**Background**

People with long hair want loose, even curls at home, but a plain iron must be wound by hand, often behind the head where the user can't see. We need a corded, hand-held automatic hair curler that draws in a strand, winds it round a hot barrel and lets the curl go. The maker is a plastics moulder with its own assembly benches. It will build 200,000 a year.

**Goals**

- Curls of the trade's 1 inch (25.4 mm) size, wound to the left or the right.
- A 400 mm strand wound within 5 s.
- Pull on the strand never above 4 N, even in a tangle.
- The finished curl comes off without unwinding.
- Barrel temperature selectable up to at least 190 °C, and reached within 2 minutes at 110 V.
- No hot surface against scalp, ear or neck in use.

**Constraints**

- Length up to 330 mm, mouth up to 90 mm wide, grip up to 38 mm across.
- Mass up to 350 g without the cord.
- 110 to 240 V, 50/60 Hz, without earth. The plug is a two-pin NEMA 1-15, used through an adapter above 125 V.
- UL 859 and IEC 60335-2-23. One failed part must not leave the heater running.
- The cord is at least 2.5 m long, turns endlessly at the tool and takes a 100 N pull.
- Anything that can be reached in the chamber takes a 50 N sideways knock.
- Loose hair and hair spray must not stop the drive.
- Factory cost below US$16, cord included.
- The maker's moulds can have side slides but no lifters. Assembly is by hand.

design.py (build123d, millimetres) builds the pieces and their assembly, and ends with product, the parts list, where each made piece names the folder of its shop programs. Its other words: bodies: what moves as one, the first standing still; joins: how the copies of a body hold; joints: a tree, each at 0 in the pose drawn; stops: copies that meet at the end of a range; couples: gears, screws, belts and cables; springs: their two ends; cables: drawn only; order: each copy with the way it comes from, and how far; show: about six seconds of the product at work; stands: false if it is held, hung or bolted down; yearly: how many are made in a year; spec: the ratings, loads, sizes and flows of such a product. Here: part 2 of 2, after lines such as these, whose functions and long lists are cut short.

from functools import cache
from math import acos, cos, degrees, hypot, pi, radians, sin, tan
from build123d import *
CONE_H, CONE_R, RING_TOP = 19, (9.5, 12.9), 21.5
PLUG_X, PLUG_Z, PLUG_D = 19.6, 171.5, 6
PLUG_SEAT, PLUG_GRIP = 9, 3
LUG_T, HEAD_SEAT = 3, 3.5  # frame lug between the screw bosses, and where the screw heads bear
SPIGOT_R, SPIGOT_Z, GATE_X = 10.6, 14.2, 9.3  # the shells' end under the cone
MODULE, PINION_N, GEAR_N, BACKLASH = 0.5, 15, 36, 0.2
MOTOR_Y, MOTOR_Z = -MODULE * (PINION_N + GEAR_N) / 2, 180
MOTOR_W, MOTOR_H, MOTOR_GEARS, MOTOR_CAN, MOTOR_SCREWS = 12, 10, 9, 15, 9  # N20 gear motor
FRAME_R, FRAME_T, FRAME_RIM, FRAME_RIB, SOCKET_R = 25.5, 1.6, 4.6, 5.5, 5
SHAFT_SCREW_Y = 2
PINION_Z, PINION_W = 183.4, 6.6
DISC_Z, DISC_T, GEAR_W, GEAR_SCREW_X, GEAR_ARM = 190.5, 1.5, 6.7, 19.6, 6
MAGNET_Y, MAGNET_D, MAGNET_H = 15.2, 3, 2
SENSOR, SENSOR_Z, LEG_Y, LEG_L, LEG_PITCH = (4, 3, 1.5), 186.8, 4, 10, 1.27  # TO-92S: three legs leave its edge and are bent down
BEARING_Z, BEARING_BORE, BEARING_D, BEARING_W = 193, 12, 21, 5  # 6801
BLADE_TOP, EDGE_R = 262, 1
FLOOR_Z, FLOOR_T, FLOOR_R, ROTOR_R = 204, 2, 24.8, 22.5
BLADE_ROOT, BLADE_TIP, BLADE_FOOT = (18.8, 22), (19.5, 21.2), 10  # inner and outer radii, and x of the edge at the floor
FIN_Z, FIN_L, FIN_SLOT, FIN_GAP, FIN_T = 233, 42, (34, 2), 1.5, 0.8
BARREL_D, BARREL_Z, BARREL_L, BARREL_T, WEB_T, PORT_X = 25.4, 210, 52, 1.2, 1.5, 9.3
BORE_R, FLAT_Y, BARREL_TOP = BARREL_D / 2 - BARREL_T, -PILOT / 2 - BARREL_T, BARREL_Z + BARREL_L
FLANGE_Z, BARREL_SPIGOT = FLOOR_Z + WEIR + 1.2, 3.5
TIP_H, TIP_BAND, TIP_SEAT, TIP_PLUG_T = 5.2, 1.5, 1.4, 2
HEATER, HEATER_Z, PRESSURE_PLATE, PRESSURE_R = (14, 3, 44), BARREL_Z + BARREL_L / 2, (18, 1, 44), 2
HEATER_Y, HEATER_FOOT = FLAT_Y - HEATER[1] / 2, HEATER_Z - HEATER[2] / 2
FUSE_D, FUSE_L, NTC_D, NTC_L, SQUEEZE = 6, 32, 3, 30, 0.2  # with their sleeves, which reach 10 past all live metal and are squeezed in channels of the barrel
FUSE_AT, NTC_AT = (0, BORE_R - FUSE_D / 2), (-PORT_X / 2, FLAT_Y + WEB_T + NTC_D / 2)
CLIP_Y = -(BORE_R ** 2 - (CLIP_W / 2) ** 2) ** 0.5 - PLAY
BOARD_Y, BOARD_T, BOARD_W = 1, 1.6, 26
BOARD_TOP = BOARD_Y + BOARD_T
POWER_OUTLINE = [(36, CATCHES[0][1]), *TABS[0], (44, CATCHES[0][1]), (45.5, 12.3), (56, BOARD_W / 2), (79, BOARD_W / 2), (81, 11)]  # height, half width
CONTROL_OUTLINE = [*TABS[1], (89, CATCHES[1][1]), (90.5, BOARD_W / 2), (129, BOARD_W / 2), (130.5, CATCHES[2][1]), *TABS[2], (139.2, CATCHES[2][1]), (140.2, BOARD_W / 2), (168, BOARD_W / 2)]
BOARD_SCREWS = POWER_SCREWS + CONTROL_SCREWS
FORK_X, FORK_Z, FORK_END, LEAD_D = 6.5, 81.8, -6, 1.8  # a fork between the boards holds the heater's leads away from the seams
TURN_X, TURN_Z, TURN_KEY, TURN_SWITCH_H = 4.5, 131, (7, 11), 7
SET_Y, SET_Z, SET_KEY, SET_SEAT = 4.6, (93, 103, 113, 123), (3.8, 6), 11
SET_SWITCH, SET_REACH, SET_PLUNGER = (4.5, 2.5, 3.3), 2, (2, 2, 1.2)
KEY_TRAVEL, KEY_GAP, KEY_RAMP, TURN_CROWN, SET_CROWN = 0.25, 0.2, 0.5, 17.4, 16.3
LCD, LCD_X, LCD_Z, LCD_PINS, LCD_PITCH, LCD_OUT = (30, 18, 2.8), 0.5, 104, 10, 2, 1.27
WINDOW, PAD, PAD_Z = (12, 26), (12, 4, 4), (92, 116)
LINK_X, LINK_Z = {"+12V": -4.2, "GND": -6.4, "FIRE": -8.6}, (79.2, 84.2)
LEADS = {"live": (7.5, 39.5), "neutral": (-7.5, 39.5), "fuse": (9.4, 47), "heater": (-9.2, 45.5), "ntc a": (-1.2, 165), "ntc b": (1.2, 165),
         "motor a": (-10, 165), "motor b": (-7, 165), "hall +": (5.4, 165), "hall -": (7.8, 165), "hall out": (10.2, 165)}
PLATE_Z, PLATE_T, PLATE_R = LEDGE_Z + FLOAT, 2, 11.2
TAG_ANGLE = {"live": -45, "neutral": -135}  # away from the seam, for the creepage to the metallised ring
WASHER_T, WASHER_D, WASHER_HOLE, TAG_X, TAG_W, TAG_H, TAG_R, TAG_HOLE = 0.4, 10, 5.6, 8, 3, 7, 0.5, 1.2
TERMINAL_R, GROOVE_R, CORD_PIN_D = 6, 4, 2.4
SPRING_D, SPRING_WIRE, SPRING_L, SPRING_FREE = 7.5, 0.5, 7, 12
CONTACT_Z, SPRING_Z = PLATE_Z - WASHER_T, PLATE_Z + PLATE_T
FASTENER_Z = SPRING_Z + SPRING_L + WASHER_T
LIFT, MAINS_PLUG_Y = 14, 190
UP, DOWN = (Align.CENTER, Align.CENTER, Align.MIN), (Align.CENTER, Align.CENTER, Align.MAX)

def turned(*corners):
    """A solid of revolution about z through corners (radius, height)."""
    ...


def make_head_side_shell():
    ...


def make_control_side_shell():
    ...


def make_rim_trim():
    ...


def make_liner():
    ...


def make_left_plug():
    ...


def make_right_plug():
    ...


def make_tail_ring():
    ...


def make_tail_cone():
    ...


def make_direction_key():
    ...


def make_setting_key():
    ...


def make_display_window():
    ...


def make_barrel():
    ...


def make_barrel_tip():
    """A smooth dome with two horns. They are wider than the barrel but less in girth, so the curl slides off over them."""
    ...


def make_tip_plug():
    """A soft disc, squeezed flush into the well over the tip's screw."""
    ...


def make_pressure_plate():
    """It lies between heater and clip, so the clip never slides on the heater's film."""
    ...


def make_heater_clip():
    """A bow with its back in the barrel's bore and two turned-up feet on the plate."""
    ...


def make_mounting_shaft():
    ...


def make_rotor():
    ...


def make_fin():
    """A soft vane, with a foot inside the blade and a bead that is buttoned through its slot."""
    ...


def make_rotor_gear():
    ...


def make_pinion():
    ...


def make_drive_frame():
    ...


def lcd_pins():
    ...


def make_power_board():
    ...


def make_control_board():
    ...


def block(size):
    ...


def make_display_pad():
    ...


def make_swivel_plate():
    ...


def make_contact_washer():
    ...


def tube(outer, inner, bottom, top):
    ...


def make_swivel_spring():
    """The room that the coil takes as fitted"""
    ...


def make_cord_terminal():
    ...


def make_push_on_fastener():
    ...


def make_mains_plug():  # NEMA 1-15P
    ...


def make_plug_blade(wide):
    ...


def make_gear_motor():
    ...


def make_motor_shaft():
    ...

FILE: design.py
def make_home_sensor():
    high = SENSOR[2] / 2
    with BuildPart() as sensor:
        Box(*SENSOR, align=UP)
        with BuildSketch(Plane.YZ):
            with BuildLine():
                FilletPolyline((0, high), (LEG_Y, high), (LEG_Y, -LEG_L), radius=0.6)
            trace(line_width=0.4)
        leg = extrude(amount=0.2, both=True)
        with Locations((-LEG_PITCH, 0), (LEG_PITCH, 0)):
            add(leg)
    return sensor.part

def make_turn_switch():
    with BuildPart() as switch:
        Box(6, 6, 3.5, align=UP)
        with GridLocations(7.4, 4.5, 2, 2):
            Box(1.6, 0.7, 0.3, align=UP)
        with Locations((0, 0, 2.7 - KEY_TRAVEL)):
            Cylinder(1.8, 2, align=UP, mode=Mode.SUBTRACT)
    return switch.part


def make_set_switch():
    with BuildPart() as switch:
        Box(*SET_SWITCH, align=UP)
        with Locations((0, SET_SWITCH[1] / 2)), GridLocations(1.2, 1, 3, 1):
            Box(0.4, 0.8, 0.2, align=UP)
        with Locations((0, KEY_TRAVEL - SET_REACH + SET_PLUNGER[1] / 2, SET_SWITCH[2] / 2)):
            Box(SET_PLUNGER[0] + 0.1, SET_PLUNGER[1], SET_PLUNGER[2] + 0.1, mode=Mode.SUBTRACT)
    return switch.part


def make_lcd_glass():
    with BuildPart() as glass:
        Box(*LCD, align=UP)
        with Locations((0, -LCD[1] / 2, 1.3)):
            Box(LCD[0], 5, 2, align=UP, mode=Mode.SUBTRACT)  # ledge for the pins
    return glass.part


def make_lcd_pin():
    edge, leg = -LCD[1] / 2, -LCD[1] / 2 - LCD_OUT
    with BuildPart() as pin:
        with BuildSketch(Plane.YZ):
            Polygon((edge + 1.5, 1.3), (edge + 1.5, 1.6), (leg - 0.15, 1.6), (leg - 0.15, -7), (leg + 0.15, -7), (leg + 0.15, -0.3), (edge + 1.5, -0.3), (edge + 1.5, 0), (edge, 0), (edge, 1.3), align=None)
        extrude(amount=0.3, both=True)
    return pin.part


def make_lcd_digits():
    tall, wide, bar = 9, 5.4, 1.08
    with BuildPart() as digits:
        with BuildSketch(Plane.XY.offset(LCD[2])), Locations((0, 1.25)), GridLocations(7.2, 1, 3, 1):
            with GridLocations(1, (tall - bar) / 2, 1, 3):
                Rectangle(wide - 2 * bar - 0.2, bar)
            with GridLocations(wide - bar, tall / 2, 2, 2):
                Rectangle(bar, tall / 2 - 0.3)
        extrude(amount=0.05)
    return digits.part


def make_screw(d, length, head_d, head_h, point):
    with BuildPart() as screw:
        add(turned((0, -length), (d / 2 - point / 2, -length), (d / 2, point - length), (d / 2, 0), (head_d / 2, 0), (head_d / 2, head_h * 0.55), (head_d / 3, head_h), (0, head_h)))
        with Locations((0, 0, head_h)), PolarLocations(0, 2, angular_range=180):
            Box(head_d / 2, d / 5, head_h, mode=Mode.SUBTRACT)  # cross recess
    return screw.part


def at(x, y, z):
    return [x, y, z + LIFT]


def place(x, y, z, turn=(0, 0, 0)):
    return Location(at(x, y, z), turn)


def on_board(x, z, high=BOARD_T):
    return Location(Plane(at(x, BOARD_Y + high, z), x_dir=(0, 0, 1), z_dir=(0, 1, 0)))


if __name__ == "__main__":
    short, long, motor_screw = make_screw(2.2, 9.5, 4.2, 1.8, 1.76), make_screw(2.2, 13, 4.2, 1.8, 1.76), make_screw(1.6, 3, 3.2, 1.3, 0.2)
    fin, washer, turn_key, set_key, pad = make_fin(), make_contact_washer(), make_direction_key(), make_setting_key(), make_display_pad()
    turn_switch, turn_button = make_turn_switch(), tube(1.75, 0, 2.7, TURN_SWITCH_H)
    set_switch, set_button = make_set_switch(), block(SET_PLUNGER)
    flip, display = (180, 0, 0), on_board(LCD_X, LCD_Z, BOARD_T + PAD[2]) * Rot(0, 0, 180)
    assembly = Compound(children=[
        place(0, 0, 0) * make_control_side_shell(),  # Control-side shell-1
        place(0, 0, 0) * make_head_side_shell(),  # Head-side shell-1
        place(0, 0, 0) * make_rim_trim(),  # Rim trim-1
        place(0, 0, 0) * make_liner(),  # Liner-1
        place(-PLUG_X, -PLUG_SEAT, PLUG_Z) * make_left_plug(),  # Left plug-1
        place(PLUG_X, -PLUG_SEAT, PLUG_Z) * make_right_plug(),  # Right plug-1
        place(0, 0, CONE_H) * make_tail_ring(),  # Tail ring-1
        place(0, 0, 0) * make_tail_cone(),  # Tail cone-1
        place(0, 0, LCD_Z) * make_display_window(),  # Display window-1
        *[place(x * TURN_X, BOARD_TOP + TURN_SWITCH_H, TURN_Z, (0, 90 - 90 * x, 0)) * turn_key for x in (-1, 1)],  # Direction key
        *[place(-SET_SEAT, SET_Y, z, (0, 0, 90)) * set_key for z in SET_Z],  # Setting key
        place(0, 0, BARREL_Z) * make_barrel(),  # Barrel-1
        place(0, 0, BARREL_TOP) * make_barrel_tip(),  # Barrel tip-1
        place(0, 0, BARREL_TOP + TIP_H - TIP_PLUG_T) * make_tip_plug(),  # Tip plug-1
        place(0, HEATER_Y, HEATER_FOOT) * block(HEATER),  # Heater-1
        place(*FUSE_AT, HEATER_Z) * tube(FUSE_D / 2, 0, -FUSE_L / 2, FUSE_L / 2),  # Thermal fuse-1
        place(*NTC_AT, HEATER_Z) * tube(NTC_D / 2, 0, -NTC_L / 2, NTC_L / 2),  # Thermistor-1
        on_board(0, HEATER_Z, FLAT_Y - HEATER[1] - PRESSURE_PLATE[1] - BOARD_Y) * make_pressure_plate(),  # Pressure plate-1
        on_board(0, HEATER_Z, CLIP_Y - BOARD_Y) * make_heater_clip(),  # Heater clip-1
        place(0, 0, MOTOR_Z + FRAME_T) * make_mounting_shaft(),  # Mounting shaft-1
        place(0, 0, BEARING_Z) * tube(7.45, BEARING_BORE / 2, 0, BEARING_W),  # Bearing inner ring-1
        place(0, 0, BEARING_Z) * tube(BEARING_D / 2, 7.5, 0, BEARING_W),  # Bearing outer ring-1
        place(0, 0, FLOOR_Z) * make_rotor(),  # Rotor-1
        *[place(0, 0, FIN_Z, (0, 0, a)) * fin for a in (0, 180)],  # Fin
        place(0, 0, DISC_Z) * make_rotor_gear(),  # Rotor gear-1
        place(0, MAGNET_Y, DISC_Z) * tube(MAGNET_D / 2, 0, 0, MAGNET_H),  # Magnet-1
        place(0, 0, MOTOR_Z) * make_drive_frame(),  # Drive frame-1
        place(0, MOTOR_Y, MOTOR_Z) * make_gear_motor(),  # Gear motor-1
        place(0, MOTOR_Y, MOTOR_Z) * make_motor_shaft(),  # Motor shaft-1
        place(0, MOTOR_Y, PINION_Z) * make_pinion(),  # Pinion-1
        place(0, MAGNET_Y, SENSOR_Z) * make_home_sensor(),  # Home sensor-1
        on_board(0, POWER_OUTLINE[0][0], 0) * make_power_board(),  # Power board-1
        on_board(0, CONTROL_OUTLINE[0][0], 0) * make_control_board(),  # Control board-1
        *[on_board(x, TURN_Z) * turn_switch for x in (-TURN_X, TURN_X)],  # Direction switch
        *[on_board(x, TURN_Z) * turn_button for x in (-TURN_X, TURN_X)],  # Direction plunger
        *[on_board(SET_REACH - SET_SEAT, z) * set_switch for z in SET_Z],  # Setting switch
        *[on_board(SET_PLUNGER[1] / 2 - SET_SEAT, z, BOARD_T + (SET_SWITCH[2] - SET_PLUNGER[2]) / 2) * set_button for z in SET_Z],  # Setting plunger
        *[on_board(1, z) * pad for z in PAD_Z],  # Display pad
        display * make_lcd_glass(),  # Display glass-1
        *[display * Pos(LCD_Z - z, 0, 0) * make_lcd_pin() for z, _ in lcd_pins()],  # Display pin
        display * make_lcd_digits(),  # Display digits-1
        place(0, 0, 0) * make_cord_terminal(),  # Cord terminal-1
        place(0, 0, CONTACT_Z) * tube(4.6, 3.4, -3, 0),  # Cord ring-1
        place(0, 0, SPIGOT_Z) * tube(CORD_PIN_D / 2, 0, 0, 21),  # Cord pin-1
        place(0, 0, PLATE_Z) * make_swivel_plate(),  # Swivel plate-1
        place(0, 0, CONTACT_Z, (0, 0, TAG_ANGLE["neutral"])) * washer,  # Contact washer-1
        place(0, 0, FASTENER_Z, (180, 0, -TAG_ANGLE["live"])) * washer,  # Contact washer-2
        place(0, 0, SPRING_Z) * make_swivel_spring(),  # Swivel spring-1
        place(0, 0, FASTENER_Z) * make_push_on_fastener(),  # Push-on fastener-1
        Location((0, MAINS_PLUG_Y, 7), (90, 0, 0)) * make_mains_plug(),  # Mains plug-1
        Location((6.35, MAINS_PLUG_Y, 7), (90, 0, 0)) * make_plug_blade(6.35),  # Live blade-1
        Location((-6.35, MAINS_PLUG_Y, 7), (90, 0, 0)) * make_plug_blade(7.94),  # Neutral blade-1
        place(0, 0, BARREL_TOP + TIP_SEAT) * short,  # Tip screw-1
        *[place(x, 0, FLANGE_Z, flip) * long for x in (-PORT_X, PORT_X)],  # Barrel screw
        *[place(x, 0, DISC_Z, flip) * short for x in (-GEAR_SCREW_X, GEAR_SCREW_X)],  # Gear screw
        *[place(0, BOARD_Y, z, (90, 0, 0)) * short for z in BOARD_SCREWS],  # Board screw
        *[place(x, MOTOR_Y, MOTOR_Z + FRAME_T) * motor_screw for x in (-MOTOR_SCREWS / 2, MOTOR_SCREWS / 2)],  # Motor screw
        place(0, SHAFT_SCREW_Y, MOTOR_Z, flip) * long,  # Shaft screw-1
        *[place(x, -HEAD_SEAT, PLUG_Z, (90, 0, 0)) * long for x in (-PLUG_X, PLUG_X)],  # Shell screw
    ])


def made(name, material, finish, **more):
    return {name: {"folder": name.lower().replace(" ", "_").replace("-", "_"), "material": material, "finish": finish, **more}}


def bought(name, unit, material, finish, grams, **more):
    return {name: {"bought": unit, "material": material, "finish": finish, "grams": grams, **more}}


def copies(name, count):
    return [f"{name}-{k + 1}" for k in range(count)]


def put(what, way, travel=30):
    return {"put": [what] if isinstance(what, str) else what, "from": way, "travel": travel}

def wire(d, finish, *points):
    """A lead through points (x, y, z, heading)."""
    return {"d": d, "finish": finish + " silicone rubber", "through": [["housing", at(x, y, z), way] for x, y, z, way in points]}


def down_the_shaft(d, finish, start, x, y, lead, *lane):
    """A lead from its points in the barrel, through the hollow shaft and along a lane (x, y, z) behind the boards to its pad."""
    pad_x, pad_z = LEADS[lead]
    return wire(d, finish, *[(*point, BELOW) for point in (*start, (x, y, FLOOR_Z - 4), (x, y, MOTOR_Z - FRAME_RIB), *lane)], (pad_x, BOARD_Y, pad_z, BACK))


def from_the_swivel(finish, lead, z):
    c, s = cos(radians(TAG_ANGLE[lead])), sin(radians(TAG_ANGLE[lead]))
    tag, out = TAG_X + WASHER_T, TAG_X + 1.8
    return wire(1.4, finish, (tag * c, tag * s, z, [c, s, 1]), (out * c, out * s, FASTENER_Z, ABOVE), (LEADS[lead][0], BOARD_Y, LEADS[lead][1], BACK))


ABOVE, BELOW, FRONT, BACK = [0, 0, 1], [0, 0, -1], [0, -1, 0], [0, 1, 0]
PINK, ROSE, BLACK = "#dfb0b3 paint", "#f0bcbc chrome", "#181616 plastic"  # the rose is a vacuum-metallised film under a tinted lacquer, not plating
MOTOR, SWIVEL, CORD = "N20 DC gear motor, suppressed, 12 V 200 rpm 0.015 N m", "swivel terminal of the 2.8 m mains cord, 250 V 2.5 A", "NEMA mains plug 1-15P, on the 2.8 m swivel cord"
TURN_SWITCH, SIDE_SWITCH = "tactile switch 6 x 6 x 7, surface mount, 1.6 N", "side-push tactile switch 4.5 x 3.4 x 3.3, surface mount with two frame tabs, 1.6 N"
DISPLAY = "transflective 3-digit LCD, 30 x 18, with 10 clip-on pins, 3 V"  # one unit; its pins and digits are drawn as pieces
KEYS = {"left key": ("Direction", 1), "right key": ("Direction", 2), "power key": ("Setting", 1), "heat key": ("Setting", 2), "time key": ("Setting", 3), "sound key": ("Setting", 4)}
FUSE_FOOT, TAG_UP = HEATER_Z - FUSE_L / 2, TAG_H - TAG_W / 2

product = {
    "name": "Automatic hair curler",
    "yearly": 200000,
    "pieces": {
        **made("Control-side shell", "PC V0", PINK), **made("Head-side shell", "PC V0", PINK),
        **made("Rim trim", "PC-ABS", ROSE), **made("Liner", "PA6-GF30 V0", BLACK),
        **made("Left plug", "PC", PINK), **made("Right plug", "PC", PINK),
        **made("Tail ring", "PC-ABS", ROSE), **made("Tail cone", "PC-ABS V0", PINK),
        **made("Display window", "PC", "clear"), **made("Direction key", "ABS", PINK), **made("Setting key", "ABS", PINK),  # keys unplated: they stand on a live board
        **made("Barrel", "aluminium 6063-T6", "dark grey paint"), **made("Barrel tip", "PPS-GF40", BLACK),  # the barrel's paint is a baked non-stick coat
        **made("Tip plug", "silicone", "black rubber"), **made("Pressure plate", "aluminium 5052-H32", "aluminium"),
        **made("Heater clip", "stainless spring steel 301", "stainless steel", flexible=True),
        **made("Mounting shaft", "PPS-GF40", BLACK), **made("Rotor", "PPS-GF40", BLACK), **made("Fin", "silicone", "black rubber"),
        **made("Rotor gear", "PA6-GF30", "white plastic"), **made("Pinion", "acetal (POM)", "white plastic"), **made("Drive frame", "PA6-GF30 V0", BLACK),
        **made("Power board", "FR4", "green"), **made("Control board", "FR4", "green"), **made("Display pad", "foam", "black rubber"),
        **made("Swivel plate", "PBT-GF30 V0", BLACK), **made("Contact washer", "brass C260", "nickel"), **made("Swivel spring", "stainless steel 304", "stainless steel"),
        **bought("Heater", "PTC heating element 110-240 V 25 W, 150 ohm at its lowest, levels off at 270 C, in three layers of polyimide film, 3 kV", "ceramic", "#c8801e plastic", 8),  # laid on the web with heat paste
        **bought("Thermal fuse", "thermal fuse 240 C 250 V 10 A, 4 x 11, in three layers of polyimide film and a 250 C silicone sleeve 6 x 32, 3 kV", "silicone", "white rubber", 1.8),
        **bought("Thermistor", "glass NTC thermistor 100k 300 C, in three layers of polyimide film and a closed 250 C silicone sleeve 3 x 30, 3 kV", "silicone", "white rubber", 0.3),
        **bought("Gear motor", MOTOR, "steel", "zinc steel", 10,
                 threads=[{"male": False, "d": 1.6, "pitch": 0.35, "from": [x, 0, 0], "to": [x, 0, -1.5]} for x in (-MOTOR_SCREWS / 2, MOTOR_SCREWS / 2)]),
        **bought("Motor shaft", MOTOR, "steel", "steel", 0.75),
        **bought("Magnet", "samarium-cobalt disc magnet 3 x 2, 300 C", "samarium-cobalt", "nickel", 0.12),
        **bought("Home sensor", "Hall switch TO-92S, 3.3 V", "epoxy", BLACK, 0.1),
        **bought("Direction switch", TURN_SWITCH, "pa6", BLACK, 0.25), **bought("Direction plunger", TURN_SWITCH, "pom", "grey plastic", 0.05),
        **bought("Setting switch", SIDE_SWITCH, "pa6", "white plastic", 0.06), **bought("Setting plunger", SIDE_SWITCH, "pom", BLACK, 0.01),
        **bought("Display glass", DISPLAY, "glass", "grey glass", 3.4), **bought("Display pin", DISPLAY, "tinned bronze", "tin", 0.035),
        **bought("Display digits", DISPLAY, "polariser film", "black", 0.0026),
        **bought("Cord terminal", SWIVEL, "pa6", BLACK, 3), **bought("Cord ring", SWIVEL, "brass", "nickel", 0.8), **bought("Cord pin", SWIVEL, "brass", "nickel", 0.7),
        **bought("Push-on fastener", "push-on fastener for a 2.4 mm pin", "phosphor bronze", "nickel", 0.15),
        **bought("Mains plug", CORD, "pvc", BLACK, 8), **bought("Live blade", CORD, "brass", "brass", 1.6), **bought("Neutral blade", CORD, "brass", "brass", 1.9),
        "Bearing inner ring": {"bought": "BEARING 6801"}, "Bearing outer ring": {"bought": "BEARING 6801"},  # shielded, with high-temperature grease
        **{f"{name} screw": {"bought": "TAPPING 2.2x9.5"} for name in ("Tip", "Gear", "Board")},
        **{f"{name} screw": {"bought": "TAPPING 2.2x13"} for name in ("Barrel", "Shaft", "Shell")},
        "Motor screw": {"bought": "ISO7045 M1.6x3"},  # with a thread-locking patch
    },
    "bodies": {
        "housing": ["Control-side shell-1"],
        "rotor": ["Rotor-1", "Rotor gear-1", "Magnet-1", "Bearing outer ring-1", *copies("Fin", 2), *copies("Gear screw", 2)],
        "pinion": ["Pinion-1", "Motor shaft-1"],
        "cord": ["Cord terminal-1", "Cord ring-1", "Cord pin-1", "Push-on fastener-1"],
        **{name: [f"{kind} key-{k}", f"{kind} plunger-{k}"] for name, (kind, k) in KEYS.items()},  # a key only stands on its plunger, whose dome returns both
    },
    "joins": [
        ["Head-side shell-1", "Control-side shell-1", "press"],  # the pins in the petals
        ["Head-side shell-1", "Power board-1", "snap"], ["Head-side shell-1", "Control board-1", "snap"],  # six hooks keep the grip's seams shut
        ["Left plug-1", "Head-side shell-1", "press"], ["Right plug-1", "Head-side shell-1", "press"],  # on crush ribs, like the pins and the bearing
        ["Bearing inner ring-1", "Mounting shaft-1", "press"], ["Bearing outer ring-1", "Rotor-1", "press"],
        ["Tail cone-1", "Head-side shell-1", "snap"], ["Tail cone-1", "Control-side shell-1", "snap"],
        ["Display window-1", "Control-side shell-1", "weld"],  # by ultrasound; the flange is drawn with its welding ridge melted down
        ["Thermal fuse-1", "Barrel-1", "press"], ["Thermistor-1", "Barrel-1", "press"], ["Tip plug-1", "Barrel tip-1", "press"],
        ["Heater clip-1", "Barrel-1", "clamp"],  # sprung between bore and plate, it presses the heater on the web
        ["Magnet-1", "Rotor gear-1", "glue"], ["Home sensor-1", "Drive frame-1", "glue"],
        ["Push-on fastener-1", "Cord pin-1", "press"],  # its teeth bite into the pin; it is drawn without their slits
        *[[fin, "Rotor-1", "snap"] for fin in copies("Fin", 2)],
        *[[part, "Control board-1", "solder"] for part in copies("Direction switch", 2) + copies("Setting switch", 4) + copies("Display pin", LCD_PINS)],
        ["Display digits-1", "Display glass-1", "glue"],
        *[[pad, other, "glue"] for pad in copies("Display pad", 2) for other in ("Control board-1", "Display glass-1")],
    ],
    "joints": [
        {"name": "motor", "type": "hinge", "on": "housing", "moves": "pinion", "at": at(0, MOTOR_Y, MOTOR_Z), "axis": ABOVE},
        {"name": "rotor", "type": "hinge", "on": "housing", "moves": "rotor", "at": at(0, 0, BEARING_Z + BEARING_W / 2), "axis": ABOVE},
        {"name": "swivel", "type": "hinge", "on": "housing", "moves": "cord", "at": at(0, 0, SPIGOT_Z + 1), "axis": ABOVE},
        *[{"name": name, "type": "slide", "on": "housing", "moves": name, "range": [0, KEY_TRAVEL],
           **({"at": at((2 * k - 3) * TURN_X, BOARD_TOP + TURN_SWITCH_H, TURN_Z), "axis": FRONT} if kind == "Direction" else {"at": at(-SET_SEAT, SET_Y, SET_Z[k - 1]), "axis": [1, 0, 0]})}
          for name, (kind, k) in KEYS.items()],
    ],
    "stops": [{"joint": name, "at": KEY_TRAVEL, "between": [f"{kind} plunger-{k}", f"{kind} switch-{k}"]} for name, (kind, k) in KEYS.items()],
    "couples": [{"follows": "rotor", "drive": "motor", "ratio": -PINION_N / GEAR_N, "between": ["Rotor gear-1", "Pinion-1"]}],
    "springs": [{"copy": "Swivel spring-1", "from": ["housing", at(0, 0, SPRING_Z)], "to": ["housing", at(0, 0, SPRING_Z + SPRING_L)]}],
    "cables": [
        {"d": 5, "finish": "black rubber", "through": [["cord", at(0, 0, 0), BELOW], ["housing", [0, 14, 2.6], BACK], ["housing", [0, 110, 2.6], BACK], ["housing", [0, MAINS_PLUG_Y - 35, 7], BACK]]},
        from_the_swivel("brown", "live", FASTENER_Z - TAG_UP), from_the_swivel("blue", "neutral", CONTACT_Z + TAG_UP),
        # The barrel's leads have 250 C insulation and a second sleeve over it, drawn as one
        down_the_shaft(LEAD_D, "red", [(0, FUSE_AT[1] + 1, FUSE_FOOT), (0, FUSE_AT[1], FUSE_FOOT - 4), (0, 4, BARREL_Z)], 0.95, -2.5, "fuse",
                       (FORK_X, -3, PLUG_Z - 20), (FORK_X, -2, FORK_Z), (FORK_X, -5, LEADS["fuse"][1] + 6)),
        wire(LEAD_D, "red", (0, FUSE_AT[1] - 1.2, FUSE_FOOT, BELOW), (0, 4.6, FUSE_FOOT - 3, [1, -1, -4]), (3.6, 2.4, BARREL_Z + 1, BELOW), (3, 0, BARREL_Z - 2.5, FRONT),
             (1, HEATER_Y - 0.4, BARREL_Z, ABOVE), (1, HEATER_Y - 0.4, HEATER_FOOT, ABOVE)),
        down_the_shaft(LEAD_D, "white", [(-1, HEATER_Y - 0.4, z) for z in (HEATER_FOOT, BARREL_Z)], -0.95, -2.5, "heater",
                       (FORK_X - 2, -4.5, PLUG_Z - 20), (FORK_X, -2 - LEAD_D, FORK_Z), (-6, -9, FORK_Z - 13), (-6.5, -7, LEADS["heater"][1] + 6)),
        *[down_the_shaft(1.2, "yellow", [(NTC_AT[0] + x, NTC_AT[1] + y, z) for x, z in ((0, HEATER_Z - NTC_L / 2), (0, BARREL_Z + 1), (1, BARREL_Z - 2))], lane, -1, lead)
          for y, lane, lead in ((-0.6, -2.6, "ntc a"), (0.6, -1.3, "ntc b"))],
        *[wire(0.9, colour, (x, MOTOR_Y, MOTOR_Z - MOTOR_GEARS - MOTOR_CAN - 3, BELOW), (x / 2 - 6, -5, 152, ABOVE), (LEADS[lead][0], BOARD_Y, LEADS[lead][1], BACK))
          for x, colour, lead in ((-4, "red", "motor a"), (4, "black", "motor b"))],
        *[wire(0.8, colour, (x, MAGNET_Y + LEG_Y, SENSOR_Z - LEG_L, BELOW), (LEADS[lead][0], BOARD_TOP, LEADS[lead][1], FRONT))
          for x, colour, lead in ((-LEG_PITCH, "red", "hall +"), (0, "black", "hall -"), (LEG_PITCH, "white", "hall out"))],
        *[wire(1, colour, (x, BOARD_Y, LINK_Z[0], FRONT), (x, BOARD_Y - 3, sum(LINK_Z) / 2, ABOVE), (x, BOARD_Y, LINK_Z[1], BACK)) for x, colour in zip(LINK_X.values(), ("red", "black", "white"))],
    ],
    "order": [  # the leads are threaded through shaft and frame as these go on, and soldered before the boards go in
        {"group": "barrel", "steps": [
            {"put": ["Barrel-1"]}, put("Barrel tip-1", ABOVE), put("Tip screw-1", ABOVE), put("Tip plug-1", ABOVE),
            put(["Heater-1", "Thermal fuse-1", "Thermistor-1"], BELOW, 60), put("Pressure plate-1", BELOW, 60), put("Heater clip-1", BELOW, 60),
            put("Mounting shaft-1", BELOW), put(copies("Barrel screw", 2), BELOW)]},
        {"group": "rotor", "steps": [
            {"put": ["Rotor-1"]}, {"put": ["Fin-1"], "path": [[-5, 0, 0], [0, 0, 60]]}, {"put": ["Fin-2"], "path": [[5, 0, 0], [0, 0, 60]]},
            put(["Bearing inner ring-1", "Bearing outer ring-1"], BELOW), put("Rotor gear-1", BELOW), put("Magnet-1", BELOW), put(copies("Gear screw", 2), BELOW)]},
        {"group": "drive", "steps": [
            {"put": ["Drive frame-1"]}, put(["Gear motor-1", "Motor shaft-1"], BELOW), put(copies("Motor screw", 2), ABOVE), put("Pinion-1", ABOVE), put("Home sensor-1", ABOVE)]},
        {"group": "rim", "steps": [{"put": ["Liner-1"]}, put("Rim trim-1", BELOW, 100)]},
        {"group": "head", "steps": [{"put": ["@barrel"]}, put("@rotor", BELOW, 110), put("@rim", BELOW, 120), put("@drive", BELOW), put("Shaft screw-1", BELOW)]},
        {"group": "board", "steps": [
            {"put": ["Control board-1"]}, *[put([f"{kind} switch-{k}", f"{kind} plunger-{k}"], BACK) for kind, k in KEYS.values()],
            put(copies("Display pad", 2), BACK), put(["Display glass-1", "Display digits-1", *copies("Display pin", LCD_PINS)], BACK)]},
        {"group": "swivel", "steps": [
            {"put": ["Cord terminal-1", "Cord ring-1", "Cord pin-1"]},
            *[put(part, ABOVE) for part in ("Contact washer-1", "Swivel plate-1", "Swivel spring-1", "Contact washer-2", "Push-on fastener-1")]]},
        {"put": ["Control-side shell-1"]}, put("Display window-1", FRONT), put(copies("Direction key", 2), FRONT),
        {"put": copies("Setting key", 4), "path": [[8, 0, 0], [0, -30, 0]]},
        put("@board", FRONT), put("Power board-1", FRONT), put(copies("Board screw", 3), FRONT), put("@swivel", FRONT), put("@head", FRONT, 80),
        put("Head-side shell-1", FRONT, 50), put(copies("Shell screw", 2), FRONT, 40), put(["Left plug-1", "Right plug-1"], FRONT),
        put("Tail ring-1", BELOW), put("Tail cone-1", BELOW),  # both wait on the cord, threaded over its terminal before the swivel is built
        put(["Mains plug-1", "Live blade-1", "Neutral blade-1"], ABOVE),  # the cord comes with its plug moulded on
    ],
    "show": [
        {"move": {"power key": KEY_TRAVEL}, "seconds": 0.3}, {"light": True, "seconds": 0.4}, {"move": {"power key": 0, "left key": KEY_TRAVEL}, "seconds": 0.3},
        {"move": {"motor": 6 * 360 * GEAR_N / PINION_N}, "seconds": 4.3, "steady": True}, {"move": {"left key": 0}, "seconds": 0.3}, {"move": {"swivel": 180}, "seconds": 0.7},
    ],
    "stands": False,
    "spec": {"volts": 230, "watts": 25, "hot": {"Heater-1": 245, "Barrel-1": 210},  # it runs on 110 to 240 V, double insulated and with no earth
             "loads": [{"on": "Barrel tip-1", "newtons": 50, "way": BACK, "at": at(0, 0, BARREL_TOP + 4)}, {"on": "Rotor-1", "newtons": 50, "way": [1, 0, 0], "at": at(BLADE_TIP[0], 4, BLADE_TOP - 2)},
                       {"on": "Cord terminal-1", "newtons": 100, "way": BELOW, "at": at(0, 0, 0)}],
             "work": [{"drive": "motor", "by": "motor", "out": "rotor", "travel": 360 * PINION_N / GEAR_N, "newtons": 25, "rated": 15}]},
}
